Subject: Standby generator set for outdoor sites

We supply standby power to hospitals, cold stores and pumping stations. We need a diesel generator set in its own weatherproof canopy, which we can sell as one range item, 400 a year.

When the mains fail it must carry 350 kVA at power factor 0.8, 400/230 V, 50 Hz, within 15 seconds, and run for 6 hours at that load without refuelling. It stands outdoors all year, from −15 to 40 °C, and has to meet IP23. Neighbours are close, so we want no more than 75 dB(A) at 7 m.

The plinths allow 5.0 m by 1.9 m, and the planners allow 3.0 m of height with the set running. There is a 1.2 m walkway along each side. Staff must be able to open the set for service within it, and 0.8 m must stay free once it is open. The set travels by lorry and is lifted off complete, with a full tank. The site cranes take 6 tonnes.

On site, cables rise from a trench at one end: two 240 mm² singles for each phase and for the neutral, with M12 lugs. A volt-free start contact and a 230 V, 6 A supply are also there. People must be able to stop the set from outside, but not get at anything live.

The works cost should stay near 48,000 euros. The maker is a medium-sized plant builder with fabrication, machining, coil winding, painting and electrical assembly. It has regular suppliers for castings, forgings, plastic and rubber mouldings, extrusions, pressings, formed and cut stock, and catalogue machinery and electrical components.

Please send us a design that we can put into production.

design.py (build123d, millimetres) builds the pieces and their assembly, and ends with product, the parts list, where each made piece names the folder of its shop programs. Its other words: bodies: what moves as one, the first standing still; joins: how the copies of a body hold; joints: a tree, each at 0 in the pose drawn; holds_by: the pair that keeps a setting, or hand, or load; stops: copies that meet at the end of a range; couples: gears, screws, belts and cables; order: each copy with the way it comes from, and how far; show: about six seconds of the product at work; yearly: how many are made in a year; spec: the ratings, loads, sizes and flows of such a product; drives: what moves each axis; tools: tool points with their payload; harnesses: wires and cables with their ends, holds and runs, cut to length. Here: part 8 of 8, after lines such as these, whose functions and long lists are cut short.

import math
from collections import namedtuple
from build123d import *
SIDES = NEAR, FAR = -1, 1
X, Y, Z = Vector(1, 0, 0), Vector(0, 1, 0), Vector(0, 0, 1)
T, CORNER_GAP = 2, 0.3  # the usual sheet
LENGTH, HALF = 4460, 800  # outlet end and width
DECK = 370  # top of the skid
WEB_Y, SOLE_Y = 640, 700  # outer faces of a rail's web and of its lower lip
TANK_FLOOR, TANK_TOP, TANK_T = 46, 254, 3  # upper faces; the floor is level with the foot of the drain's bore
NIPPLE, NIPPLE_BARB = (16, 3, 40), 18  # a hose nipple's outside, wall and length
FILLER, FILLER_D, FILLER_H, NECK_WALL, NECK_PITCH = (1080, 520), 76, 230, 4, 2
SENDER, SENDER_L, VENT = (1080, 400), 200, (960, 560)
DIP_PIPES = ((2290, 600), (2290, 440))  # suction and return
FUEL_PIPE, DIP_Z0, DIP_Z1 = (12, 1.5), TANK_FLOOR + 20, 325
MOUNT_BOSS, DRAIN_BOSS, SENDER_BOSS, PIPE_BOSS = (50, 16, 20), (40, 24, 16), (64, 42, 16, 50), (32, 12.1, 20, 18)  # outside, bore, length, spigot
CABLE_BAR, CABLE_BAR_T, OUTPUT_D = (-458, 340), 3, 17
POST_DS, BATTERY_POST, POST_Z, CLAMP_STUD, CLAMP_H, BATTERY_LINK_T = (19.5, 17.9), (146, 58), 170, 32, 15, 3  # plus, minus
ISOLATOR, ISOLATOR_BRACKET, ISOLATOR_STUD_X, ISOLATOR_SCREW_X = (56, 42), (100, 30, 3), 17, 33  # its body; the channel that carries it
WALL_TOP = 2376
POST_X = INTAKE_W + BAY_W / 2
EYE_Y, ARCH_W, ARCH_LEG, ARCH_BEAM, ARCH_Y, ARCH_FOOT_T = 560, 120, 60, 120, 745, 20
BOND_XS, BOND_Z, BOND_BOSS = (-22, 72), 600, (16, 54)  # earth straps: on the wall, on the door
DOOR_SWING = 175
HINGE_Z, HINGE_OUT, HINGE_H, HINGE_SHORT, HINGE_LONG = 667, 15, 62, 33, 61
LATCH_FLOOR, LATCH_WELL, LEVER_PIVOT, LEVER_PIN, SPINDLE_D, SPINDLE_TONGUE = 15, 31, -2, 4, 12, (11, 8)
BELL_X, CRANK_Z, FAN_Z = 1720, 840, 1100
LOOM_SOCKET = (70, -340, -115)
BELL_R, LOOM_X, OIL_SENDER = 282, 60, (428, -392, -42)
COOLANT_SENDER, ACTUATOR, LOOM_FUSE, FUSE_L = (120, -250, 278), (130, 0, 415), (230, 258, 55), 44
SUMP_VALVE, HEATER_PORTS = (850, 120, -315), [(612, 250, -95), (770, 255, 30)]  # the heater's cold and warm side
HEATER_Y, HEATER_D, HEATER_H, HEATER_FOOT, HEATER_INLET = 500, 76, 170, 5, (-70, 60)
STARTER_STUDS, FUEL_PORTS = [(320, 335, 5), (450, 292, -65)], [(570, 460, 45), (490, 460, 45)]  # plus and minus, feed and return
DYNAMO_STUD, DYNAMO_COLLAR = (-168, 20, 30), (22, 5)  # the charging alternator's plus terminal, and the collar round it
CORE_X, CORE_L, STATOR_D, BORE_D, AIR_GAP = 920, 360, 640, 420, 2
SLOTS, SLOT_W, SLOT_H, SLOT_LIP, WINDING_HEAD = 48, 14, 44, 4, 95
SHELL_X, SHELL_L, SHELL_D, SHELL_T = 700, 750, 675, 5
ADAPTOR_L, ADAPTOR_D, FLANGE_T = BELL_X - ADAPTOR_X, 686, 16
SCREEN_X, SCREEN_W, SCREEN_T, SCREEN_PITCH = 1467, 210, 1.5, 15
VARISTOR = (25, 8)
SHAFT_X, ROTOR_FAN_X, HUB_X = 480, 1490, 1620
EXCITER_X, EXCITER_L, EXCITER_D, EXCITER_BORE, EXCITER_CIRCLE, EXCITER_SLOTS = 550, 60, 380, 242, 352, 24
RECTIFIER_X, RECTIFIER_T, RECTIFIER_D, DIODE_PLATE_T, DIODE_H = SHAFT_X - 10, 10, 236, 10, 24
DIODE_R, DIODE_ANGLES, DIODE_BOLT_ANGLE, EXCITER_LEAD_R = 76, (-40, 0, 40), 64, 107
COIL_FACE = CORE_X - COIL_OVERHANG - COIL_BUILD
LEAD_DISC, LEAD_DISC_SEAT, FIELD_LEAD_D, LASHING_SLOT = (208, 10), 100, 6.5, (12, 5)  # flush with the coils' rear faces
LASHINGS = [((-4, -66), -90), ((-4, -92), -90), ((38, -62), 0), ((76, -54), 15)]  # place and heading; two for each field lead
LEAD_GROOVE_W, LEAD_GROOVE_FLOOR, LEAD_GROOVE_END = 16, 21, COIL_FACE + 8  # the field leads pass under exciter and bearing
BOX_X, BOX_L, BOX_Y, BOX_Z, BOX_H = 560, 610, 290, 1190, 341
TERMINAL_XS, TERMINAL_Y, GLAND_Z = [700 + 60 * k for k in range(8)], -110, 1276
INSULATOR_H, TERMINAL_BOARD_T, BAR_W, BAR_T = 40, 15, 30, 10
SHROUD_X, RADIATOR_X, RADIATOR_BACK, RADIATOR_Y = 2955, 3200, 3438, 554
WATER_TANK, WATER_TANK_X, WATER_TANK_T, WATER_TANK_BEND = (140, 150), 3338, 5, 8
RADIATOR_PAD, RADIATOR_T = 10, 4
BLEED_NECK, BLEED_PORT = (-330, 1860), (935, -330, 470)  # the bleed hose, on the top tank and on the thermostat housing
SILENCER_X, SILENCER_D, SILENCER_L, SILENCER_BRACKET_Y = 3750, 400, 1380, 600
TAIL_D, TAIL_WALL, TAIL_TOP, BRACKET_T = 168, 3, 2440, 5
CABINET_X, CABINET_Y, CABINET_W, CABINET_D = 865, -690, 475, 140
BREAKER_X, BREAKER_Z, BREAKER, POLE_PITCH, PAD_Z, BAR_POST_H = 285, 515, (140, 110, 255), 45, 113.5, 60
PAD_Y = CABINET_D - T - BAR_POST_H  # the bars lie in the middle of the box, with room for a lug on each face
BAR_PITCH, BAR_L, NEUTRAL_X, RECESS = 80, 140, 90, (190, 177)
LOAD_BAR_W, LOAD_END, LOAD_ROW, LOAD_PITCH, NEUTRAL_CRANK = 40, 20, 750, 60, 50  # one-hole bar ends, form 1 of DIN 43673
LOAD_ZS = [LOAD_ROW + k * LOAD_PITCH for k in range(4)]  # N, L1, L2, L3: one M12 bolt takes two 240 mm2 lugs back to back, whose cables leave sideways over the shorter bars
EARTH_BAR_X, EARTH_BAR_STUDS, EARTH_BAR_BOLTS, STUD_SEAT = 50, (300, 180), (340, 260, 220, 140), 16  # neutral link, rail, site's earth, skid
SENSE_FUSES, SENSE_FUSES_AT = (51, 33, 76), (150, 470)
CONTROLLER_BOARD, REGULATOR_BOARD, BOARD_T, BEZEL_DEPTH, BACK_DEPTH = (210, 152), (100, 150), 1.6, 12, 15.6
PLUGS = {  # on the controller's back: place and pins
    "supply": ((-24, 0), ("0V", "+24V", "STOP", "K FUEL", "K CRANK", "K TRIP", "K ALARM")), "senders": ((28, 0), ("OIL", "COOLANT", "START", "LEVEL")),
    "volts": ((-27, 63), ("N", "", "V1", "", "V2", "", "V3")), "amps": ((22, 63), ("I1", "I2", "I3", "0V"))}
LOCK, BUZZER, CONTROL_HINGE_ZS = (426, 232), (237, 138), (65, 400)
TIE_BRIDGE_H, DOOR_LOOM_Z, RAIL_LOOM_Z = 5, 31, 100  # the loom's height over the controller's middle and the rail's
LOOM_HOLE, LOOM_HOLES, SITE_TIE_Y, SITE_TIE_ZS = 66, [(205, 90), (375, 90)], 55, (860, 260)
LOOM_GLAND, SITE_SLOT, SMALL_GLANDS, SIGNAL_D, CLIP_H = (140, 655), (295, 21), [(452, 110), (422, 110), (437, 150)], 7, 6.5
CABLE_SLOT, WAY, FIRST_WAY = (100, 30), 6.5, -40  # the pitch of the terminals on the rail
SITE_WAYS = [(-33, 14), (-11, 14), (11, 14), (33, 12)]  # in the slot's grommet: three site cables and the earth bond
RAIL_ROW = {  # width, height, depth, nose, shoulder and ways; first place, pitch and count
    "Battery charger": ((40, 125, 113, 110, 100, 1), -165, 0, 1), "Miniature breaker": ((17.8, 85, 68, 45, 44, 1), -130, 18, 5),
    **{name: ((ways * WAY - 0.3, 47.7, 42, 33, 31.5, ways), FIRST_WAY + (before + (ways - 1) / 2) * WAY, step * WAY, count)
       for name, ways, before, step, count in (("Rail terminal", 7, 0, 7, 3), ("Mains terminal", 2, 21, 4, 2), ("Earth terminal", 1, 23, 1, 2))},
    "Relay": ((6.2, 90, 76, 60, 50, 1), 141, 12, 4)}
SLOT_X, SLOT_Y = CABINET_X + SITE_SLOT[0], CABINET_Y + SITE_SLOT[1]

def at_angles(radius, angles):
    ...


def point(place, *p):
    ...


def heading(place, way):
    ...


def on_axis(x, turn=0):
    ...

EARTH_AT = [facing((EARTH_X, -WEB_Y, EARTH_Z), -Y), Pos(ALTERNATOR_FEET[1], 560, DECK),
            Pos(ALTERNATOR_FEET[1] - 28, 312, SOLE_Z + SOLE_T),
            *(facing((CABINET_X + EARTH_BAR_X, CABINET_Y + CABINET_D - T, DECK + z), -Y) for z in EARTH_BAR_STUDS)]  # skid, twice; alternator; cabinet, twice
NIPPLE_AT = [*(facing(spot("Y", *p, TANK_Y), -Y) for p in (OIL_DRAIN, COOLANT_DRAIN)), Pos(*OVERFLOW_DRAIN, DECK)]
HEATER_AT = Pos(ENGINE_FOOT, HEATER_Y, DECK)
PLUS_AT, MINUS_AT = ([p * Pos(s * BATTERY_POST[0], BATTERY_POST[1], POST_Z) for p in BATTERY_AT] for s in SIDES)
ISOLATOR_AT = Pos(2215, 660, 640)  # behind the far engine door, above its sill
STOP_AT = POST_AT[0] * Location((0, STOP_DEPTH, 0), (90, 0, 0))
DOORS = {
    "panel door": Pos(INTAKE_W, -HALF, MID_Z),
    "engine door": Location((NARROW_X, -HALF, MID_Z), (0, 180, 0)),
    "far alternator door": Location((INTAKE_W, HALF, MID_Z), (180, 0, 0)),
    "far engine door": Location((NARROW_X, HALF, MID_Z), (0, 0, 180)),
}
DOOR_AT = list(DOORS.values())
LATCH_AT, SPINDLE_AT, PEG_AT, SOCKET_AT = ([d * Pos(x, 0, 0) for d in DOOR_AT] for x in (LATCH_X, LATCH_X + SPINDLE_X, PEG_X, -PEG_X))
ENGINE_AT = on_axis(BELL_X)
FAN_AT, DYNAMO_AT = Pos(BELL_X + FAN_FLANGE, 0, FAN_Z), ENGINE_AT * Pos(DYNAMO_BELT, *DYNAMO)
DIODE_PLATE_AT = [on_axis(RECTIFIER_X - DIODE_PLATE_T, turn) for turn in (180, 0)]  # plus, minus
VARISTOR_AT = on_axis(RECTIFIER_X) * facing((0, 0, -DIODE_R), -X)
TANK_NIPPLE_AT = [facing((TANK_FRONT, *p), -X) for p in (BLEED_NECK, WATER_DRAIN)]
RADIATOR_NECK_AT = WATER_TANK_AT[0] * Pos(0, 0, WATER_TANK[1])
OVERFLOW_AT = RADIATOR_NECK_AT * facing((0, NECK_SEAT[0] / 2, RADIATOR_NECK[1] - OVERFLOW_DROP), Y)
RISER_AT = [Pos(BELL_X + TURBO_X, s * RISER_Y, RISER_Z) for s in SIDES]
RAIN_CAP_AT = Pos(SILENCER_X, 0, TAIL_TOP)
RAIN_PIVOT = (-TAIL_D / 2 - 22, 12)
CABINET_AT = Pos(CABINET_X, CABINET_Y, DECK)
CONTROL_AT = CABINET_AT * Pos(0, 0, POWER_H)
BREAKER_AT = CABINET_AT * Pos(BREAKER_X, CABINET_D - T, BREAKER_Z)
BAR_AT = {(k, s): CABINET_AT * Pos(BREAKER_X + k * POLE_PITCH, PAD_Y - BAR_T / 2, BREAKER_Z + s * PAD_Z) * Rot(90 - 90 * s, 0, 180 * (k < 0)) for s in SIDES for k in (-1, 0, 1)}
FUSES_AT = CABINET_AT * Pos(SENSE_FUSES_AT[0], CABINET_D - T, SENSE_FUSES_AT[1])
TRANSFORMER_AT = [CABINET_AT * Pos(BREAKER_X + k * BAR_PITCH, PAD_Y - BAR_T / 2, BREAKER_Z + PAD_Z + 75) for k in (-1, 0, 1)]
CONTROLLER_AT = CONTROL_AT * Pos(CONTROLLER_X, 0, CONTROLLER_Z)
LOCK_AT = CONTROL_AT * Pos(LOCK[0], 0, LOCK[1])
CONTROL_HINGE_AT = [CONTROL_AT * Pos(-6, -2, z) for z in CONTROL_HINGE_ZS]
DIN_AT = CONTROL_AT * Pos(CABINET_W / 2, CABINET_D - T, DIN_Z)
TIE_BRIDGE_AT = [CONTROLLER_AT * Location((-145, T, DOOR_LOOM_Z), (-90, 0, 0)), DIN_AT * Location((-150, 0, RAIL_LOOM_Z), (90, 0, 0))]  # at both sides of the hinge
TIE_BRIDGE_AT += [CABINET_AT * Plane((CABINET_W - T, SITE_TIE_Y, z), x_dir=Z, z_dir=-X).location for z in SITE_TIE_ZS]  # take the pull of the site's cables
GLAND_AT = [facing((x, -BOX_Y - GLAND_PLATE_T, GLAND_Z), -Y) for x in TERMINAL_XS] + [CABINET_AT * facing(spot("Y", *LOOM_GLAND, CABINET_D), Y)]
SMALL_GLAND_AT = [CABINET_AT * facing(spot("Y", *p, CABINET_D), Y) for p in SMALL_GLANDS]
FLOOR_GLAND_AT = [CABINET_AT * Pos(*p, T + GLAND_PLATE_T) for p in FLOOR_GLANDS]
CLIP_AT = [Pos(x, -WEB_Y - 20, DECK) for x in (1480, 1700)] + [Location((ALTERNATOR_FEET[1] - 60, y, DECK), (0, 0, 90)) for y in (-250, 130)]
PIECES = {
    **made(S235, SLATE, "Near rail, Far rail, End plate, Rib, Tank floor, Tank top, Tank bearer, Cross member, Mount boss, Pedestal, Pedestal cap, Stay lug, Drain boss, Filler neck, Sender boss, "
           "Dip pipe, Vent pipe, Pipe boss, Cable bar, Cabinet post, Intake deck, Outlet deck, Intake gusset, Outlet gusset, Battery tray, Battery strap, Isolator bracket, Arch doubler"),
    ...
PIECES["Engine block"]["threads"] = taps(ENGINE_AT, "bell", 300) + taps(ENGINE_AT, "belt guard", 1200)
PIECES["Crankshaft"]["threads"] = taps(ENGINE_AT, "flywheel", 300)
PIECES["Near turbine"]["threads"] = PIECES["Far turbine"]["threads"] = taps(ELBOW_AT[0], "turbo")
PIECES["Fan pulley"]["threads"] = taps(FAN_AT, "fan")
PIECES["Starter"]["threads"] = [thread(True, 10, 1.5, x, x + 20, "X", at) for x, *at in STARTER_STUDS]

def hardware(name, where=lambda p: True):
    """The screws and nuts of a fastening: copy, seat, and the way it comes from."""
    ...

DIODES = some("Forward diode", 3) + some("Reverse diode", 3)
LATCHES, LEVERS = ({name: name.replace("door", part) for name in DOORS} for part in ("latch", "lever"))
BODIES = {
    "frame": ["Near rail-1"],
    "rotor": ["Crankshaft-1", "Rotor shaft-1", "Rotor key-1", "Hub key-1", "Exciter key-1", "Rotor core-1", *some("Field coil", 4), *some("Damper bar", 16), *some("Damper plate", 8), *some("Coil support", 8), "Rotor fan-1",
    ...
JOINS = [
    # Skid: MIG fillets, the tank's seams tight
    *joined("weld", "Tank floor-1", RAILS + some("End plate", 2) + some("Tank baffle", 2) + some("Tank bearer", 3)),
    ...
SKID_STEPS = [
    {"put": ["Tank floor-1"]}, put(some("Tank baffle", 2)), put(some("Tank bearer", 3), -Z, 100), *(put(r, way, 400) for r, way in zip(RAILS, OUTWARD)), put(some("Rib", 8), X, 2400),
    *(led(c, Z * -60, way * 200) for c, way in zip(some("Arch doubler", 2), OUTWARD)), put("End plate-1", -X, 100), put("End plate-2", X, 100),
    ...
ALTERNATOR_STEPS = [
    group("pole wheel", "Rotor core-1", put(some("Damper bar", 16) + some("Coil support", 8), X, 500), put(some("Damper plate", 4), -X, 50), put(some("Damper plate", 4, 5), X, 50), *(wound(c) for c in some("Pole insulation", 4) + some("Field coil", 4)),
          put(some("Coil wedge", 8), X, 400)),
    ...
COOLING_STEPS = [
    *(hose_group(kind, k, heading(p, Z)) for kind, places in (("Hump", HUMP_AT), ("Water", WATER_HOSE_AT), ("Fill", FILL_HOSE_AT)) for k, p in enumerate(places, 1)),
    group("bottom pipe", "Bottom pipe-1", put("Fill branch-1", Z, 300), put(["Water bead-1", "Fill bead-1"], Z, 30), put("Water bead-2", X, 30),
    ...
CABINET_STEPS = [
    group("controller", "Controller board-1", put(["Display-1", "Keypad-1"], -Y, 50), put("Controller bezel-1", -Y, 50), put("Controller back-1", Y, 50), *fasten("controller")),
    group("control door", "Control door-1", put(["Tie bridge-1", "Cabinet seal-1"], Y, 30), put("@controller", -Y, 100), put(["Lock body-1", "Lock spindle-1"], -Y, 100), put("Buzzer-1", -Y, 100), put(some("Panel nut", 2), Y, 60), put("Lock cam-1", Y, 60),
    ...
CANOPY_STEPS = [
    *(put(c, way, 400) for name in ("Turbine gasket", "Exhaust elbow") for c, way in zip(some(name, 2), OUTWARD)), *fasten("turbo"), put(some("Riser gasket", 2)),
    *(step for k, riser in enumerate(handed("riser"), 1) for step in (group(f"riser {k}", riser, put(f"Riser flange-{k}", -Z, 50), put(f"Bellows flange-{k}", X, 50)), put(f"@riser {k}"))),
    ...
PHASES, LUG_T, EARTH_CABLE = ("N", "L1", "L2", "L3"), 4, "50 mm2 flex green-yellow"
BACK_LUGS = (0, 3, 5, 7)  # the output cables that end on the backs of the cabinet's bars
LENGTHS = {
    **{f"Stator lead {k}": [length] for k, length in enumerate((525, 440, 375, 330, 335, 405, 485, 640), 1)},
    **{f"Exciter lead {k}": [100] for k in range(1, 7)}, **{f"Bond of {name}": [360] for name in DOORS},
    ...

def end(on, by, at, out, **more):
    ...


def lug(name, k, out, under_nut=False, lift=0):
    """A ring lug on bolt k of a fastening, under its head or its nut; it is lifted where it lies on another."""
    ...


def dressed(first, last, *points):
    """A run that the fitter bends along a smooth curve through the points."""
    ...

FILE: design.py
def output_cable(k):
    """From terminal k through its gland, in a loop that takes the engine's shake, to the cable bar; then under the cabinet's back and up through a gland in its floor to a bar."""
    x, net, behind, rank = TERMINAL_XS[k], PHASES[k // 2], k in BACK_LUGS, 7 - k
    bar, gland = lug("lug", k // 2 - 1, -Z, behind), GLAND_AT[k].position - Y * 16
    tie = Vector(bar["at"][0] + (20 if behind else 57.5 if k == 1 else -20), CABLE_BAR[0] - OUTPUT_D / 2, CABLE_BAR[1])
    swing, y = 1405 - 26 * rank, -405 - 26 * rank
    loop = [(x + 80, y, GLAND_Z), (swing - 110, y, 1245), (swing, y, 1020), (swing - 55, y, 700)] if rank < 4 else [(x + 25, -440, 1200), (tie.X - 60, -470, 800)]
    return {"name": f"Output {k} {net}", "after": "@cabinet",
            "ends": {"link": lug("link", k, -Y, True), "bar": bar},
            "holds": {"gland": {"by": f"Cable gland-{k + 1}", "at": list(gland), "along": [0, -1, 0]}, "tie": {"tie": "Cable bar-1", "at": list(tie), "along": [0, 0, -1]},
                      "floor": held(f"Cable gland-{k + 10}", FLOOR_GLAND_AT[k], 16, Z)},
            "runs": [["link", 196, "gland"], dressed("gland", "tie", gland, gland - Y * 30, *loop, tie + Z * 60, tie),
                     ["tie", [tie.X, -535, 285], "floor"], {"via": ["floor", "bar"], "cover": "sleeve"}],
            "wires": [[net, "link.1", "bar.1", "120 mm2 silicone black", 300]]}


def rail_end(device, first, count, side, pitch=None, row=X):
    """Ferrules in neighbouring devices of the rail, from above (side 1) or below."""
    (_, high, *_, shoulder, _), x, step, _ = RAIL_ROW[device]
    at = point(DIN_AT, x + step * (first - 1 + (count - 1) / 2), -7.5 - 0.55 * shoulder, side * high / 2)
    return end(f"{device}-{first + (count - 1) // 2}", "ferrule", at, Z * side, row=list(row), pitch=pitch or step)


def terminal_end(first, count, side):
    """Ferrules in neighbouring ways of the terminal row, which are counted from the left."""
    x = FIRST_WAY + WAY * (first - 1 + (count - 1) / 2)
    _, device, k = min((abs(left + k * step - x) - size[0] / 2, name, k) for name, (size, left, step, copies) in RAIL_ROW.items() for k in range(copies))
    on = rail_end(device, k + 1, 1, side, WAY)
    return {**on, "at": [DIN_AT.position.X + x, *on["at"][1:]]}


def through(k, x, y, z=0):
    """A point in loom hole k, between control box and power box."""
    return list(point(CONTROL_AT, LOOM_HOLES[k][0] + x, LOOM_HOLES[k][1] + y, z))


def stud_end(k, out):
    return end(f"Earth stud-{k}", "ring M10", point(EARTH_AT[k - 1], 0, 0, STUD_SEAT), out, row=list(heading(EARTH_AT[k - 1], Z)))


def earth_lug(k, out):
    """Bolted to the earth bar before the bars in front of it go in."""
    return {**lug("earth lug", k, out), "after": hardware("earth lug")[k][0]}


def bridge_tie(k, height, along):
    return {"tie": f"Tie bridge-{k}", "at": list(point(TIE_BRIDGE_AT[k - 1], 0, 0, TIE_BRIDGE_H + height)), "along": list(along)}


def mount(on, at, along):
    """A tie on an adhesive mount; on the engine's and the alternator's castings it is a screwed P-clip"""
    return {"by": "glue", "on": on, "at": list(at), "along": list(along)}


def down_the_box(x):
    """Two ties on the power box's back, which keep a small cable off the current transformers."""
    return {name: mount("Power box-1", point(CABINET_AT, x, CABINET_D - T - 4, z), -Z) for name, z in (("high", 820), ("wall", 520))}


def held(by, place, height, along):
    return {"by": by, "at": list(point(place, 0, 0, height)), "along": list(heading(place, along))}


def site_way(k):
    return held("Site grommet-1", CABINET_AT * Pos(SITE_SLOT[0] + SITE_WAYS[k][0], SITE_SLOT[1], 0), 1, -Z)


def cable(kind, d, first, last, *cores):
    return [{"kind": kind, "d": d, "from": first, "to": last, "cores": [[net, str(k), str(k), colour, amps] for k, (net, colour, amps) in enumerate(cores, 1)]}]


def chains(size, amps, nets):
    """Each net is looped from pin to pin."""
    return [[net, a, b, size, amps] for net, pins in nets.items() for a, b in zip(pins.split(), pins.split()[1:])]

def site_cables():
    """Remote start, remote alarm and the 230 V supply: down the power box's side, tied twice, and out through the floor's grommet and the rail's slot; their tails hang free until the set is installed."""
    leads = [(18, ("START", "brown", 6), ("0V", "blue", 6)), (20, ("ALARM", "brown", 6), ("ALARM COM", "blue", 6)), (22, ("AUX L", "brown", 6), ("AUX N", "blue", 6), ("PE", "green-yellow", 0))]
    ends, runs, cables = {}, [["high", "low"]], []
    for k, (first, *cores) in enumerate(leads):
        x = SLOT_X + SITE_WAYS[k][0]
        ends |= {f"rail{k}": terminal_end(first, len(cores), -1), f"site{k}": {"by": "open", "at": [1025 + 25 * k, -859 + 9 * k, 80], "out": [0.6, 0.55, 0.58]}}
        runs += [[f"rail{k}", through(1, 15 * (k - 1), -10), "high"], ["low", [x, SLOT_Y, DECK + 50], f"floor{k}", [x, SLOT_Y, 290], [x - 30, -780, 170], f"site{k}"]]
        cables += cable(f"{len(cores)}x4 grey cable", 14, f"rail{k}", f"site{k}", *cores)
    return {"name": "Site cables", "after": "@cabinet", "ends": ends, "runs": runs, "cables": cables,
            "holds": {"high": bridge_tie(3, 15, -Z), "low": bridge_tie(4, 15, -Z), **{f"floor{k}": site_way(k) for k in range(len(leads))}}}


def single(name, net, size, amps, first, last, *points, **more):
    """One wire between two ends."""
    return {"name": name, **more, "ends": {"a": first, "b": last}, "runs": [["a", *(list(p) for p in points), "b"]], "wires": [[net, "a.1", "b.1", size, *[amps] * bool(amps)]]}


def stator_lead(k):
    """Two leads a phase rise from the winding head to the studs of their link."""
    x, y = CORE_X - (70 if k < 4 else 36), 54 + 32 * abs(k - 3.5)
    root = Vector(x, y, CRANK_Z + math.sqrt((BORE_D / 2 + SLOT_LIP + SLOT_H + 1) ** 2 - y ** 2))
    return single(f"Stator lead {k + 1}", PHASES[k // 2], "95 mm2 silicone white", 300, end("Stator winding-1", "lead", root, (root - Vector(x, 0, CRANK_Z)).normalized()), lug("link", k, Y, True, LUG_T),
                  (x, y + 15, BOX_Z), after="@terminal box")


def exciter_lead(k):
    """Each phase of the exciter's armature feeds one diode of each plate."""
    plate, angle = DIODE_PLATE_AT[k // 3], [DIODE_ANGLES[k % 3]]
    on = lambda x, r: point(plate, x, *at_angles(r, angle)[0])
    return single(f"Exciter lead {k + 1}", "EX" + "UVW"[k % 3], "4 mm2 silicone white", 18, end("Exciter winding-1", "lead", on(EXCITER_X - 30 - plate.position.X, EXCITER_LEAD_R), -X),
                  end(DIODES[k], "solder", on(3 - DIODE_H, DIODE_R + 2), on(0, 1) - on(0, 0)), on(DIODE_PLATE_T, EXCITER_LEAD_R), after="@rectifier")


def field_leads():
    """From the ends of the four coils, which are wound in series, over the lead disc and along the shaft's groove to the diode plates."""
    floor, face = CRANK_Z - LEAD_GROOVE_FLOOR - 6, COIL_FACE - FIELD_LEAD_D / 2
    first, last = SHAFT_X + 10, COIL_FACE - 50
    beds = {name: {"by": "glue", "on": "Rotor shaft-1", "at": [first + k * (last - first) / 4, 0, floor], "along": [1, 0, 0]} for k, name in enumerate(("in", "exciter", "shield", "bearing", "out"))}
    mouth = lambda s: [RECTIFIER_X - 16, 3 * s, floor + 12]
    coil = lambda k, y, z, turn: end(f"Field coil-{k}", "solder", (face, y, CRANK_Z + z), (0, *at_angles(-1, [turn])[0]))
    plate = lambda k: {**lug("diode plate", k, -Z), "after": "@rectifier"}
    lashed = {f"lash{k}": {"tie": "Lead disc-1", "at": [face, y, CRANK_Z + z], "along": [0, *at_angles(1, [turn])[0]]} for k, ((y, z), turn) in enumerate(LASHINGS)}
    return {"name": "Main field", "after": "Lead disc-1",
            "ends": {"plus": plate(0), "minus": plate(3), "start": coil(3, -4, -122, -90), "finish": coil(4, 116, -44, 15)},
            "holds": {**beds, **lashed},
            "runs": [["plus", mouth(NEAR), *beds, "lash0", "lash1", "start"], ["minus", mouth(FAR), "in"], ["out", [face - 8, 4, CRANK_Z - 45], "lash2", "lash3", "finish"]],
            "wires": [["FIELD+", "plus.1", "start.1", "10 mm2 silicone red", 45], ["FIELD-", "minus.1", "finish.1", "10 mm2 silicone black", 45]]}


def door_bond(k, name):
    """Hangs in a loop behind the jamb, and reaches round it when the door is open."""
    return single(f"Bond of {name}", "PE", "2.5 mm2 flex green-yellow", 0, lug("wall bond", k, -Z), lug("door bond", k, -Z), point(DOOR_AT[k], 30, 110, 0) - Z * (BOND_Z + 140))


def battery_leads():
    """Their amps are the lasting charge; cranking draws some 600 A for ten seconds"""
    post = lambda clamp, place, side: end(clamp, "ring M8", point(place, 0, CLAMP_STUD, CLAMP_H), X * side, row=[0, 0, 1])
    starter = lambda k, out: end("Starter-1", "ring M10", point(ENGINE_AT, *STARTER_STUDS[k]), out, row=[1, 0, 0])
    switch = lambda side: end("Battery isolator-1", "ring M10", point(ISOLATOR_AT, side * ISOLATOR_STUD_X, -ISOLATOR[1], 0), -Z, row=[0, -1, 0])
    return [single("Battery +24V", "+24V", "70 mm2 flex red", 45, post("Plus clamp-1", PLUS_AT[0], -1), starter(0, Y), (1600, 520, 600), after="@power unit"),
            single("Battery minus", "0V", "70 mm2 flex black", 45, post("Minus clamp-2", MINUS_AT[1], 1), switch(1), after="@power unit"),
            single("Battery 0V", "0V", "70 mm2 flex black", 45, switch(-1), starter(1, -Z), (2190, 500, 540), after="@power unit")]


def hose(name, kind, d, first, last, *way, holds=None, after="@power unit"):
    """Its way is points and the names of holds."""
    return {"name": name, "after": after, "ends": {"a": first, "b": last}, "holds": holds or {},
            "runs": [["a", *(p if isinstance(p, str) else list(p) for p in way), "b"]], "cables": [{"kind": kind, "d": d, "from": "a", "to": "b"}]}


def pushed_on(tube, mouth, out):
    """A hose's end at a tube's mouth, bearing on its rim."""
    return end(tube, "fitting", Vector(mouth) - (X if abs(out.Z) > 0.5 else Z) * 2.5, out)


def fuel_hose(k, name):
    return hose(name, "black NBR fuel hose 18x12", 18, pushed_on(f"Dip pipe-{k + 1}", (*DIP_PIPES[k], DIP_Z1), Z), end("Fuel filter head-1", "fitting", point(ENGINE_AT, *FUEL_PORTS[k]), Y))


def service_hoses():
    """Oil and coolant drains, the bleed line from the thermostat housing to the expansion room, the cap's overflow, and both sides of the jacket heater."""
    barb = lambda copy, place: pushed_on(copy, point(place, 0, 0, NIPPLE[2]), heading(place, Z))
    nipple, tank = (lambda k: barb(f"Hose nipple-{k}", NIPPLE_AT[k - 1])), (lambda k: barb(f"Tank nipple-{k}", TANK_NIPPLE_AT[k - 1]))
    down = {"top": mount("Top tank-1", point(RADIATOR_NECK_AT, 0, 330, 11), Y), **{f"side{z}": mount("Radiator side-2", (WATER_TANK_X, RADIATOR_Y + RADIATOR_T + 11, z), -Z) for z in (1650, 1200, 750)}}
    engine = lambda p, out, on="Engine block-1": end(on, "fitting", point(ENGINE_AT, *p), out)
    water = "black EPDM coolant hose 22x16", 22
    return [hose("Oil drain", "black NBR oil hose 22x16", 22, engine(SUMP_VALVE, X), nipple(1), (2800, 200, 400)),
            hose("Bleed line", *water, tank(1), engine(BLEED_PORT, X, "Thermostat housing-1"), (2950, -330, 1835), (2830, -330, 1700), (2830, -330, 1480), after="@cooling pack"),
            hose("Coolant drain", *water, tank(2), nipple(2), (3090, 360, 400), after="@cooling pack"),
            hose("Overflow", *water, barb("Overflow spigot-1", OVERFLOW_AT), nipple(3), "top", (WATER_TANK_X, 500, 1965), (WATER_TANK_X, 600, 1915), *list(down)[1:], holds=down, after="@cooling pack"),
            hose("Heater feed", *water, engine(HEATER_PORTS[0], Y), end("Jacket heater-1", "fitting", point(HEATER_AT, HEATER_INLET[0], 0, HEATER_INLET[1]), -X)),
            hose("Heater return", *water, end("Jacket heater-1", "fitting", point(HEATER_AT, 0, 0, HEATER_H), Z), engine(HEATER_PORTS[1], Y))]


def engine_harness():
    """From the back of the socket over the flywheel housing to senders, actuator and starter."""
    on = lambda *p: point(ENGINE_AT, *p)
    bell = {f"bell{a}": mount("Engine block-1", on(LOOM_X, *at_angles(BELL_R + 5, [a])[0]), (0, *at_angles(1, [a - 90])[0])) for a in (170, 145, 105, 55, 25)}
    side = {f"side{x}": mount("Engine block-1", on(x, -222, -60), X) for x in (180, 440)}
    fuse = lambda s: end("Loom fuse-1", "lead", on(*LOOM_FUSE) + Vector(s * FUSE_L / 2, 0, 6), X * s)
    stud = lambda k, lift: end("Starter-1", "ring M10", on(*STARTER_STUDS[k]) + X * lift, Z, row=[1, 0, 0])
    return [{"name": "Engine harness", "after": "Loom fuse-1",
             "ends": {"socket": end("Engine block-1", "lead", on(*LOOM_SOCKET) + X * 25, X, row=[0, 0, 1], pitch=3.5), "oil": end("Water pump-1", "spade 6.3", on(*OIL_SENDER), X),
                      "coolant": end("Engine block-1", "spade 6.3", on(*COOLANT_SENDER), -X), "actuator": end("Injection pump-1", "lead", on(*ACTUATOR), -X, row=[0, 1, 0], pitch=4),
                      "solenoid": end("Starter-1", "spade 6.3", on(*STARTER_STUDS[0]) + Vector(-150, 32, 0), Y), "fuse": fuse(-1), "ground": end("Starter-1", "screw", on(170, 352, -65), Y)},
             "holds": {**bell, **side},
             "runs": [{"via": ["socket", *bell], "cover": "tape"}, ["bell170", *side, "oil"], ["bell145", "coolant"], ["bell105", "actuator"], *(["bell25", last] for last in ("fuse", "solenoid", "ground"))],
             "wires": [*chains("1.5 mm2 flex red", 6, {"BATTERY": "socket.1 fuse.1"}), *chains("1.5 mm2 flex black", 6, {"0V": "ground.1 socket.2 actuator.2"}),
                       *chains("1.5 mm2 flex orange", 3, {"CRANK": "socket.3 solenoid.1", "FUEL": "socket.4 actuator.1"}),
                       *chains("1 mm2 flex white", 0.1, {"OIL": "socket.5 oil.1", "COOLANT": "socket.6 coolant.1"})]},
            single("Fuse lead", "+24V", "1.5 mm2 flex red", 6, stud(0, 2 * LUG_T), fuse(1), after="Loom fuse-1")]


def varistor_lead(k, net):
    """The varistor lies across the diode plates and takes the field's surges."""
    return single(f"Varistor {net}", net, "1 mm2 silicone white", 0.1, end("Varistor-1", "lead", VARISTOR_AT.position + Vector(-VARISTOR[1] / 2, 4 * SIDES[k], 0.5 - VARISTOR[0] / 2), -Z),
                  lug("diode plate", k + 1, -Z), VARISTOR_AT.position + Vector(-18, 14 * SIDES[k], -28), after="@rectifier")


def heater_cable():
    """Out of the cabinet by the third small gland, and over the tank's top."""
    (x, z), floor = SMALL_GLANDS[2], TANK_TOP + SIGNAL_D / 2
    holds = {f"tank{k}": mount("Tank top-1", (*p, floor), way) for k, (p, way) in enumerate((((1560, -250), X), ((1900, 0), X), ((2250, 250), X), ((2520, 300), X)))}
    return {"name": "Heater cable", "after": "@cabinet",
            "ends": {"rail": terminal_end(25, 3, -1), "unit": end("Jacket heater-1", "lead", point(HEATER_AT, HEATER_D / 2 + 24, 0, 55), X, row=[0, 1, 0], pitch=3)},
            "holds": {**down_the_box(x), "gland": held("Small gland-3", SMALL_GLAND_AT[2], 8, Z), **holds},
            "runs": [["rail", through(1, 9, 16, 10), through(1, 9, 16, -30), "high", "wall", list(point(CABINET_AT, x, 85, z + 60)), "gland",
                      [1360, -400, DECK + 50], [1470, -290, DECK + 10], *holds, "unit"]],
            "cables": cable("3x1 cable", SIGNAL_D, "rail", "unit", ("PE", "green-yellow", 0), ("AUX N", "blue", 4.4), ("FUSED L", "brown", 4.4))}


def regulator_leads():
    """Supply and sensing from L2 and the neutral; the field pair drops through the leads' window and the end shield to the exciter's coils, which are wound in series."""
    coil = lambda k: end(f"Exciter field coil-{k}", "solder", point(on_axis(EXCITER_X + EXCITER_L + 22, 45 * k - 22.5), 0, 0, 141), X)
    return {"name": "Regulator", "after": "@terminal box",
            "ends": {"plug": {"board": "Regulator board-1", "ref": "J1"}, "phase": lug("link", 4, -X, True, 2 * LUG_T), "neutral": lug("link", 0, -X, True, 2 * LUG_T), "start": coil(8), "finish": coil(7)},
            "holds": {"floor": mount("Terminal box-1", (BOX_X + 130, 20, BOX_Z + T + 5), X), "shield": mount("End shield-1", point(on_axis(SHELL_X - 10, -45), 0, 0, 144), -X)},
            "runs": [{"via": ["plug", "floor"], "cover": "sleeve"}, ["floor", [SHELL_X + 70, 100, BOX_Z - 20], "shield", "start"], ["shield", "finish"], ["floor", [BOX_X + 100, -200, BOX_Z + 40], "neutral"],
                     {"via": ["floor", [SHELL_X + 150, -90, BOX_Z + 200], "phase"], "cover": "sleeve"}],
            "wires": chains("1.5 mm2 silicone yellow", 3, {"L2": "plug.1 phase.1", "N": "plug.3 neutral.1", "F+": "plug.5 start.1", "F-": "plug.7 finish.1"})}


def panel_loom():
    """From the controller's plugs round the hinge, along above the rail, round its right end, and back below it."""
    upper = {"dc": rail_end("Battery charger", 1, 1, 1, 5), "fed": rail_end("Miniature breaker", 1, 2, 1), "sense": rail_end("Miniature breaker", 3, 3, 1),
             **{name: terminal_end(*span, 1) for name, span in (("meter", (1, 7)), ("engine", (8, 6)), ("set", (14, 4)), ("site", (18, 6)), ("heater", (26, 2)))},
             **{f"coil{k}": rail_end("Relay", k, 1, 1, 4, Y) for k in (1, 2, 3, 4)}}
    lower = {**{name: rail_end("Relay", k, 1, -1, 4, Y) for k, name in ((4, "alarm"), (3, "trip"), (2, "crank"), (1, "fuel"))},
             "fused": rail_end("Miniature breaker", 1, 2, -1), "ac": rail_end("Battery charger", 1, 1, -1, 5)}
    trunk = [(-150, 1, 15, "dc fed"), (-105, 1, 14, "sense"), (-55, 1, 13, "meter"), (-10, 1, 12, "engine"), (30, 1, 12, "set site"), (100, 1, 11, "heater coil1 coil2"), (140, 1, 11, "coil3 coil4"),
             (190, -1, 10, "alarm trip"), (155, -1, 8, "crank fuel"), (35, -1, 6, ""), (-85, -1, 6, "fused ac")]  # each tie's place and side, the bundle across, and the branches that leave there
    door = {"right": mount("Controller back-1", point(CONTROLLER_AT, -5, BACK_DEPTH + 6, DOOR_LOOM_Z), -X), "left": mount("Controller back-1", point(CONTROLLER_AT, -70, BACK_DEPTH + 8, DOOR_LOOM_Z), -X),
            "door": bridge_tie(1, 8, -X), "beside": mount("Control door-1", point(CONTROL_AT, BUZZER[0] - 60, T + 3, BUZZER[1] + 60), Z)}
    return {"name": "Panel loom", "after": "@control door",
            "ends": {**{name: {"board": "Controller board-1", "ref": f"J{k}", "keyed": "coding pins"} for k, name in enumerate(PLUGS, 1)}, **upper, **lower,
                     "buzzer": end("Buzzer-1", "screw", point(CONTROL_AT, BUZZER[0], 40, BUZZER[1]), Y, row=[1, 0, 0], pitch=8)},
            "holds": {**door, **{f"tie{k}": mount("Control box-1", point(DIN_AT, x, -d / 2 - 1, side * RAIL_LOOM_Z), X * side) if k else bridge_tie(2, 8, X) for k, (x, side, d, _) in enumerate(trunk)}},
            "runs": [["senders", "right", "left", "door"], ["amps", "right"], ["supply", "left"], ["volts", "left"], ["buzzer", "beside", *(list(point(CONTROLLER_AT, -66, 2 * BACK_DEPTH, z)) for z in (-86, -20)), "left"], {"via": ["door", "tie0"], "cover": "spiral"},
                     {"via": [f"tie{k}" for k in range(len(trunk))], "cover": "ties"}, *([f"tie{k}", branch] for k, (*_, branches) in enumerate(trunk) for branch in branches.split())],
            "wires": [
                *chains("1.5 mm2 flex red", 6, {"BATTERY": "dc.1 engine.1 fed.2"}),
                *chains("1 mm2 flex black", 5, {"0V": "supply.1 dc.2 engine.2 set.4 meter.7 site.2"}),
                *chains("1 mm2 flex red", 4, {"+24V": "buzzer.1 supply.2 fused.2 set.1 trip.1 coil4.1 coil3.1 coil2.1 coil1.1", "STOP": "supply.3 set.2 fuel.1 crank.1"}),
                *chains("1 mm2 flex orange", 3, {"FUEL": "fuel.2 engine.4", "CRANK": "crank.2 engine.3", "TRIP": "trip.2 meter.6", "ALARM": "alarm.2 site.3", "ALARM COM": "alarm.1 site.4"}),
                *chains("0.75 mm2 flex white", 0.1, {"K FUEL": "supply.4 coil1.2", "K CRANK": "supply.5 coil2.2", "K TRIP": "supply.6 coil3.2", "K ALARM": "buzzer.2 supply.7 coil4.2",
                                                     "OIL": "senders.1 engine.5", "COOLANT": "senders.2 engine.6", "START": "senders.3 site.1", "LEVEL": "senders.4 set.3"}),
                *chains("1 mm2 flex 600 V brown", 5, {"AUX L": "site.5 fed.1", "FUSED L": "heater.2 fused.1 ac.1"}), *chains("1 mm2 flex 600 V blue", 5, {"AUX N": "heater.1 site.6 ac.2"}),
                *chains("1 mm2 flex 600 V brown", 0.1, {f"V{k}": f"volts.{2 * k + 1} sense.{k}" for k in (1, 2, 3)}),
                *chains("1 mm2 flex 600 V blue", 0.1, {"N": "volts.1 meter.5"}),
                *chains("1.5 mm2 flex grey", 5, {net: f"amps.{k} meter.{k}" for k, net in enumerate(PLUGS["amps"][1], 1)})]}


def box_wall(x, z, radius=7):
    """A tie on the power box's back; it is stuck on before the breaker goes in."""
    return {**mount("Power box-1", point(CABINET_AT, x, CABINET_D - T - radius, z), -Z), "after": "Gland nut-1"}


def fuse_end(side):
    return end("Sense fuses-1", "ferrule", point(FUSES_AT, 0, -12, side * SENSE_FUSES[2] / 2), Z * side, row=[1, 0, 0], pitch=SENSE_FUSES[0] / 3)


def sense_taps():
    """Short and doubly insulated, from the breaker's live side to the fuses; they pass in front of the bars."""
    before = lambda x: list(point(CABINET_AT, x, PAD_Y - BAR_T - 25, 335))
    round_bars = lambda k: [before(BREAKER_X - BAR_PITCH - BAR_W), before(BREAKER_X + (k - 2) * POLE_PITCH - 20)]
    return {"name": "Sense taps", "after": "@cabinet",
            "ends": {"fuses": fuse_end(-1), **{f"pole{k}": lug("bar", k - 1, -Z) for k in (1, 2, 3)}},
            "holds": {"low": box_wall(SENSE_FUSES_AT[0], 370)},
            "runs": [{"via": via, "cover": "sleeve"} for via in (["fuses", "low"], *(["low", *round_bars(k), f"pole{k}"] for k in (1, 2, 3)))],
            "wires": chains("1.5 mm2 flex 600 V brown", 0.1, {f"L{k}": f"fuses.{k} pole{k}.1" for k in (1, 2, 3)})}


def meter_loom():
    """In the power box: volts from the fuses, amps from the transformers, and the shunt trip."""
    return {"name": "Meter loom", "after": "@cabinet",
            "ends": {"sense": rail_end("Miniature breaker", 3, 3, -1), "meter": terminal_end(1, 7, -1), "neutral": lug("neutral bar", 1, X), "fuses": fuse_end(1),
                     "trip": end("Main breaker-1", "lead", point(BREAKER_AT, -BREAKER[0] / 2, -60, 20), -X, row=[0, 0, 1], pitch=4),
                     **{f"ct{k}": end(f"Current transformer-{k}", "screw", point(p, 0, -40, 30), Z, row=[1, 0, 0], pitch=16) for k, p in enumerate(TRANSFORMER_AT, 1)}},
            "holds": {"top": box_wall(170, 965), "high": box_wall(160, 810), "middle": box_wall(165, 610)},
            "runs": [*({"via": [first, through(0, -14, y), "top"], "cover": "ties"} for first, y in (("sense", -6), ("meter", 10))),
                     {"via": ["top", "high", list(point(CABINET_AT, 155, 130, 700)), "middle"], "cover": "tape"},
                     *(["middle", last] for last in ("fuses", "neutral", "trip")), *(["high", *(list(point(CABINET_AT, 172, y, 772)) for y in (110, 45)), f"ct{k}"] for k in (1, 2, 3))],
            "wires": [*chains("1.5 mm2 flex 600 V brown", 0.1, {f"SENSE {k}": f"sense.{k} fuses.{k}" for k in (1, 2, 3)}), *chains("1.5 mm2 flex 600 V blue", 0.1, {"N": "meter.5 neutral.1"}),
                      *chains("1.5 mm2 flex grey", 5, {**{f"I{k}": f"meter.{k} ct{k}.1" for k in (1, 2, 3)}, "0V": "meter.4 ct1.2 ct2.2 ct3.2"}),
                      *chains("1 mm2 flex orange", 2, {"TRIP": "meter.6 trip.1", "0V": "meter.7 trip.2"})]}


def signal_cable(k, name, nets, last, holds, way=None):
    """From two rail terminals down the power box, and out through a small gland."""
    x, z = SMALL_GLANDS[k]
    return {"name": name, "after": "@cabinet",
            "ends": {"rail": terminal_end(14 + 2 * k, 2, -1), "unit": last},
            "holds": {**down_the_box(x), "gland": held(f"Small gland-{k + 1}", SMALL_GLAND_AT[k], 8, Z), **holds},
            "runs": [["rail", through(1, 10 * k - 13, 16), "high", "wall", list(point(CABINET_AT, x, 85, z + 60)), "gland", *(way or holds), "unit"]],
            "cables": cable("2x1 cable", SIGNAL_D, "rail", "unit", (nets[0], "brown", 4), (nets[1], "blue", 4))}


def cut_to_length(harness):
    """Writes the free lengths into a harness's runs."""
    lengths = iter(LENGTHS.get(harness["name"], ()))
    for run in harness["runs"]:
        via = run["via"] if isinstance(run, dict) else run
        via[:] = [item for stop, onward in zip(via, via[1:] + [0]) for item in ([stop, next(lengths, 0)] if isinstance(stop, str) and not isinstance(onward, int) else [stop])]
    return harness


HARNESSES = [
    *(stator_lead(k) for k in range(8)),
    *(exciter_lead(k) for k in range(6)),
    field_leads(),
    varistor_lead(0, "FIELD+"),
    varistor_lead(1, "FIELD-"),
    *(output_cable(k) for k in range(8)),
    *(door_bond(k, name) for k, name in enumerate(DOORS)),
    single("Frame bond", "PE", EARTH_CABLE, 0, stud_end(3, Y), stud_end(2, -Y), after="@power unit"),
    *battery_leads(),
    fuel_hose(0, "Fuel feed"),
    fuel_hose(1, "Fuel return"),
    *service_hoses(),
    *engine_harness(),
    {"name": "Earth bond", "after": "@cabinet",
     "ends": {"bar": earth_lug(3, -Z), "stud": stud_end(1, Z)}, "holds": {"floor": site_way(3)},
     "runs": [["bar", [925, SLOT_Y + 30, 440], [1050, SLOT_Y + 22, 440], [SLOT_X + 15, SLOT_Y + 20, 440], "floor", [SLOT_X + 45, SLOT_Y, 270], "stud"]],
     "wires": [["PE", "bar.1", "stud.1", EARTH_CABLE]]},
    single("Charging lead", "+24V", "10 mm2 flex red", 35, end("Charging alternator-1", "screw", point(DYNAMO_AT, *DYNAMO_STUD), -X),
           end("Starter-1", "ring M10", point(ENGINE_AT, *STARTER_STUDS[0]) + X * LUG_T, -Y, row=[1, 0, 0]), (2330, 330, 830), after="@power unit"),
    regulator_leads(),
    panel_loom(),
    meter_loom(),
    sense_taps(),
    single("Neutral link", "N>PE", EARTH_CABLE, 0, lug("neutral link", 0, Vector(-1, 0, -1).normalized()), earth_lug(0, Z), after="@cabinet"),
    {"name": "Rail bond", "after": "@cabinet",
     "ends": {"rail": terminal_end(24, 1, 1), "bar": earth_lug(1, -X)},
     "holds": {"high": box_wall(25, 970, 3), "middle": box_wall(20, 660, 3), "low": box_wall(15, 350, 3)},
     "runs": [["rail", list(point(DIN_AT, 105, -75, 20)), list(point(DIN_AT, 20, -60, -110)), through(0, 4, 18), "high", "middle", "low", "bar"]],
     "wires": [["PE", "rail.1", "bar.1", "6 mm2 flex green-yellow"]]},
    single("Bond of cabinet door", "PE", "2.5 mm2 flex green-yellow", 0, lug("control box", 0, X), lug("hinge to lid", 0, X), after="@control door"),
    heater_cable(),
    site_cables(),
    signal_cable(0, "Stop cable", ("+24V", "STOP"), end("Emergency stop contacts-1", "screw", point(STOP_AT, 5, 0, -47), Y, row=[0, 0, 1], pitch=20, after="@near post"),
                 {**{f"clip{k}": held(f"Cable clip-{k}", CLIP_AT[k - 1], CLIP_H, X) for k in (1, 2)},
                  **{f"leg{z}": {**mount("Arch leg-1", (POST_X, ARCH_LEG - ARCH_Y + SIGNAL_D / 2, z), Z), "after": "@arch"} for z in (520, 880, 1240)}},
                 ["clip1", "clip2", [POST_X - 155, -WEB_Y - 20, DECK + ARCH_FOOT_T + 25], "leg520", "leg880", "leg1240"]),
    signal_cable(1, "Level cable", ("LEVEL", "0V"), end("Level sender-1", "Deutsch 2", (*SENDER, TANK_TOP + SENDER_BOSS[2] + 22), Z, row=[1, 0, 0], fitted_in_place=True),
                 {f"clip{k}": held(f"Cable clip-{k}", CLIP_AT[k - 1], CLIP_H, X) for k in (3, 4)}),
    {"name": "Engine loom", "after": "@cabinet",
     "ends": {"rail": terminal_end(8, 6, -1), "engine": end("Engine block-1", "Deutsch 6", point(ENGINE_AT, *LOOM_SOCKET), -X, row=[0, 0, 1], fitted_in_place=True)},
     "holds": {"gland": held("Cable gland-9", GLAND_AT[-1], 10, Z), "tie": {"tie": "Outlet screen-1", "at": [SCREEN_X + 37.5, -ADAPTOR_D / 2 - SCREEN_T - 8.5, CRANK_Z - 15], "along": [0, 0, -1]}},
     "runs": [["rail", through(0, 12, -8), *(list(point(CABINET_AT, x, 26, z)) for x, z in ((185, 940), (160, 840), (LOOM_GLAND[0], LOOM_GLAND[1] + 90))), "gland",
               [1130, -330, 1030], [1380, -325, 1005], "tie", [1560, -335, 700], "engine"]],
     "cables": cable("6x1.5 cable in corrugated conduit", 16, "rail", "engine", ("BATTERY", "red", 6), ("0V", "black", 6), ("CRANK", "orange", 3), ("FUEL", "brown", 3), ("OIL", "white", 0.1), ("COOLANT", "grey", 0.1))},
]


def hinge(name, on, place, axis, at=(0, 0, 0), **more):
    return {"name": name, "type": "hinge", "on": on, "moves": more.pop("moves", name), "at": list(point(place, *at)), "axis": [round(v) for v in heading(place, axis)], **more}


product = {
    "name": "Canopied diesel generator set, 415 kVA",
    "yearly": 400,
    "pieces": PIECES,
    "bodies": BODIES,
    "joins": JOINS,
    "joints": [
        hinge("crank", "frame", ENGINE_AT, -X, moves="rotor"),  # anticlockwise seen from the flywheel, to SAE J824
        hinge("fan", "frame", FAN_AT, -X),
        hinge("charging rotor", "frame", DYNAMO_AT, -X),
        *(hinge(name, "frame", place, -Z, (0, -HINGE_OUT, 0), range=[0, DOOR_SWING], after={LEVERS[name]: 90, LATCHES[name]: 90}) for name, place in DOORS.items()),
        *(hinge(LATCHES[name], name, place, Y, range=[0, 90], after={LEVERS[name]: 90}, holds_by=[f"Latch spindle-{k}", f"Latch housing-{k}"]) for k, (name, place) in enumerate(zip(DOORS, SPINDLE_AT), 1)),
        *(hinge(LEVERS[name], LATCHES[name], place, Z, (0, LEVER_PIVOT, 0), range=[0, 90], holds_by=[f"Latch handle-{k}", f"Latch spindle-{k}"]) for k, (name, place) in enumerate(zip(DOORS, SPINDLE_AT), 1)),
        hinge("cabinet door", "frame", CONTROL_HINGE_AT[0], -Z, range=[0, 100], after={"panel lever": 90, "panel latch": 90, "panel door": DOOR_SWING, "cabinet lock": 90}),
        hinge("cabinet lock", "cabinet door", LOCK_AT, Y, range=[0, 90], holds_by=["Lock spindle-1", "Lock body-1"]),
        hinge("rain cap", "frame", RAIN_CAP_AT, -Y, (RAIN_PIVOT[0], 0, RAIN_PIVOT[1]), range=[0, 80], holds_by="load"),
        hinge("battery isolator", "frame", ISOLATOR_AT, Y, range=[0, 90], holds_by=["Isolator key-1", "Battery isolator-1"]),
        {"name": "stop button", "type": "slide", "on": "frame", "moves": "stop button", "at": list(STOP_AT.position), "axis": [0, 1, 0], "range": [0, 5]},  # it latches in, and a twist frees it
        {"name": "breaker toggle", "type": "slide", "on": "frame", "moves": "breaker toggle", "at": list(point(BREAKER_AT, 0, -BREAKER[1], 0)), "axis": [0, 0, 1], "range": [0, 24],
         "holds_by": ["Breaker toggle-1", "Main breaker-1"]},  # the toggle swings about a pivot inside the breaker
    ],
    "stops": [{"joint": name, "at": DOOR_SWING, "between": [f"Door peg-{k}", f"Door socket-{k}"]} for k, name in enumerate(DOORS, 1)],
    "couples": [
        {"follows": "fan", "drive": "crank", "between": ["Fan pulley-1", "Crankshaft-1"], "belt": "Fan belt-1"},  # the second belt shares the load
        {"follows": "charging rotor", "drive": "crank", "between": ["Charging pulley-1", "Crankshaft-1"], "belt": "Charging belt-1"},
    ],
    "drives": [{"joint": "crank", "by": ["Engine block-1", "Crankshaft-1"], "rated": 2080, "peak": 2300, "speed": 9000, "brake": False}],  # 327 kW prime, 362 kW standby
    "tools": [{"on": "Rotor core-1", "at": [CORE_X + CORE_L / 2, 0, CRANK_Z], "payload_kg": 0}],  # the work is done in the air gap; nothing is carried

    "order": SKID_STEPS + ALTERNATOR_STEPS + COOLING_STEPS + CABINET_STEPS + CANOPY_STEPS,
    "harnesses": [cut_to_length(harness) for harness in HARNESSES],
    "show": [
        {"move": {lever: 90 for lever in LEVERS.values()}, "seconds": 0.4},
        {"move": {latch: 90 for latch in LATCHES.values()}, "seconds": 0.4},
        {"move": {door: DOOR_SWING for door in DOORS}, "seconds": 1.6},
        {"move": {"crank": 360, "rain cap": 60}, "seconds": 1},
        {"move": {"crank": 1080, "breaker toggle": 24}, "seconds": 2, "steady": True},
        {"move": {"crank": 1170, "stop button": 5, "rain cap": 0}, "seconds": 0.6},
    ],
    "spec": {
        "size": [LENGTH + 40, 2 * HALF + 100, WALL_TOP + T + 128],  # over the drip edges, door sockets and eyes
        "grams": 3900000,
        "volts": 400, "amps": 600, "hz": 50, "watts": 332000, "ka": 5, "watts_lost": 22000, "cooling": "forced air", "ip": "IP23",
        "loads": [{"on": f"Eye bolt-{k}", "newtons": 25000, "way": [0, 0, 1], "at": [POST_X, s * EYE_Y, WALL_TOP + T + 100]} for k, s in enumerate(SIDES, 1)],  # lifted with a full tank
        "flows": [{"of": "diesel", "bar": 0, "in": [*FILLER, TANK_TOP + FILLER_H / 2], "out": [*DIP_PIPES[0], DIP_Z1 - 10], "bore": 8},
                  *({"of": "exhaust gas", "bar": 0.07, "in": list(point(place, 0, 0, 30)), "out": [SILENCER_X, 0, TAIL_TOP - 30], "open": {"rain cap": 80}, "bore": 24} for place in RISER_AT)],  # the bore is one of a baffle's 34 holes
        "mates": [["Engine block-1", "SAE housing 1"], ["Adaptor-1", "SAE adaptor 1"], ["Crankshaft-1", "SAE flywheel 14"], ["Drive disc-4", "SAE disc 14"], ["Stop dish-1", "22 mm hole"],
                  ["DIN rail-1", "DIN rail"], ["Earth stud-1", "stud M10"], ["Power box-1", "gland hole M32"], ["Battery-1", "battery post +"], ["Straight load bar-1", "bar end 40", list(point(BAR_AT[0, 1], 0, -BAR_T / 2, LOAD_ZS[2] - LOAD_END - BREAKER_Z - PAD_Z)), [0, -1, 0]]],
    },
}
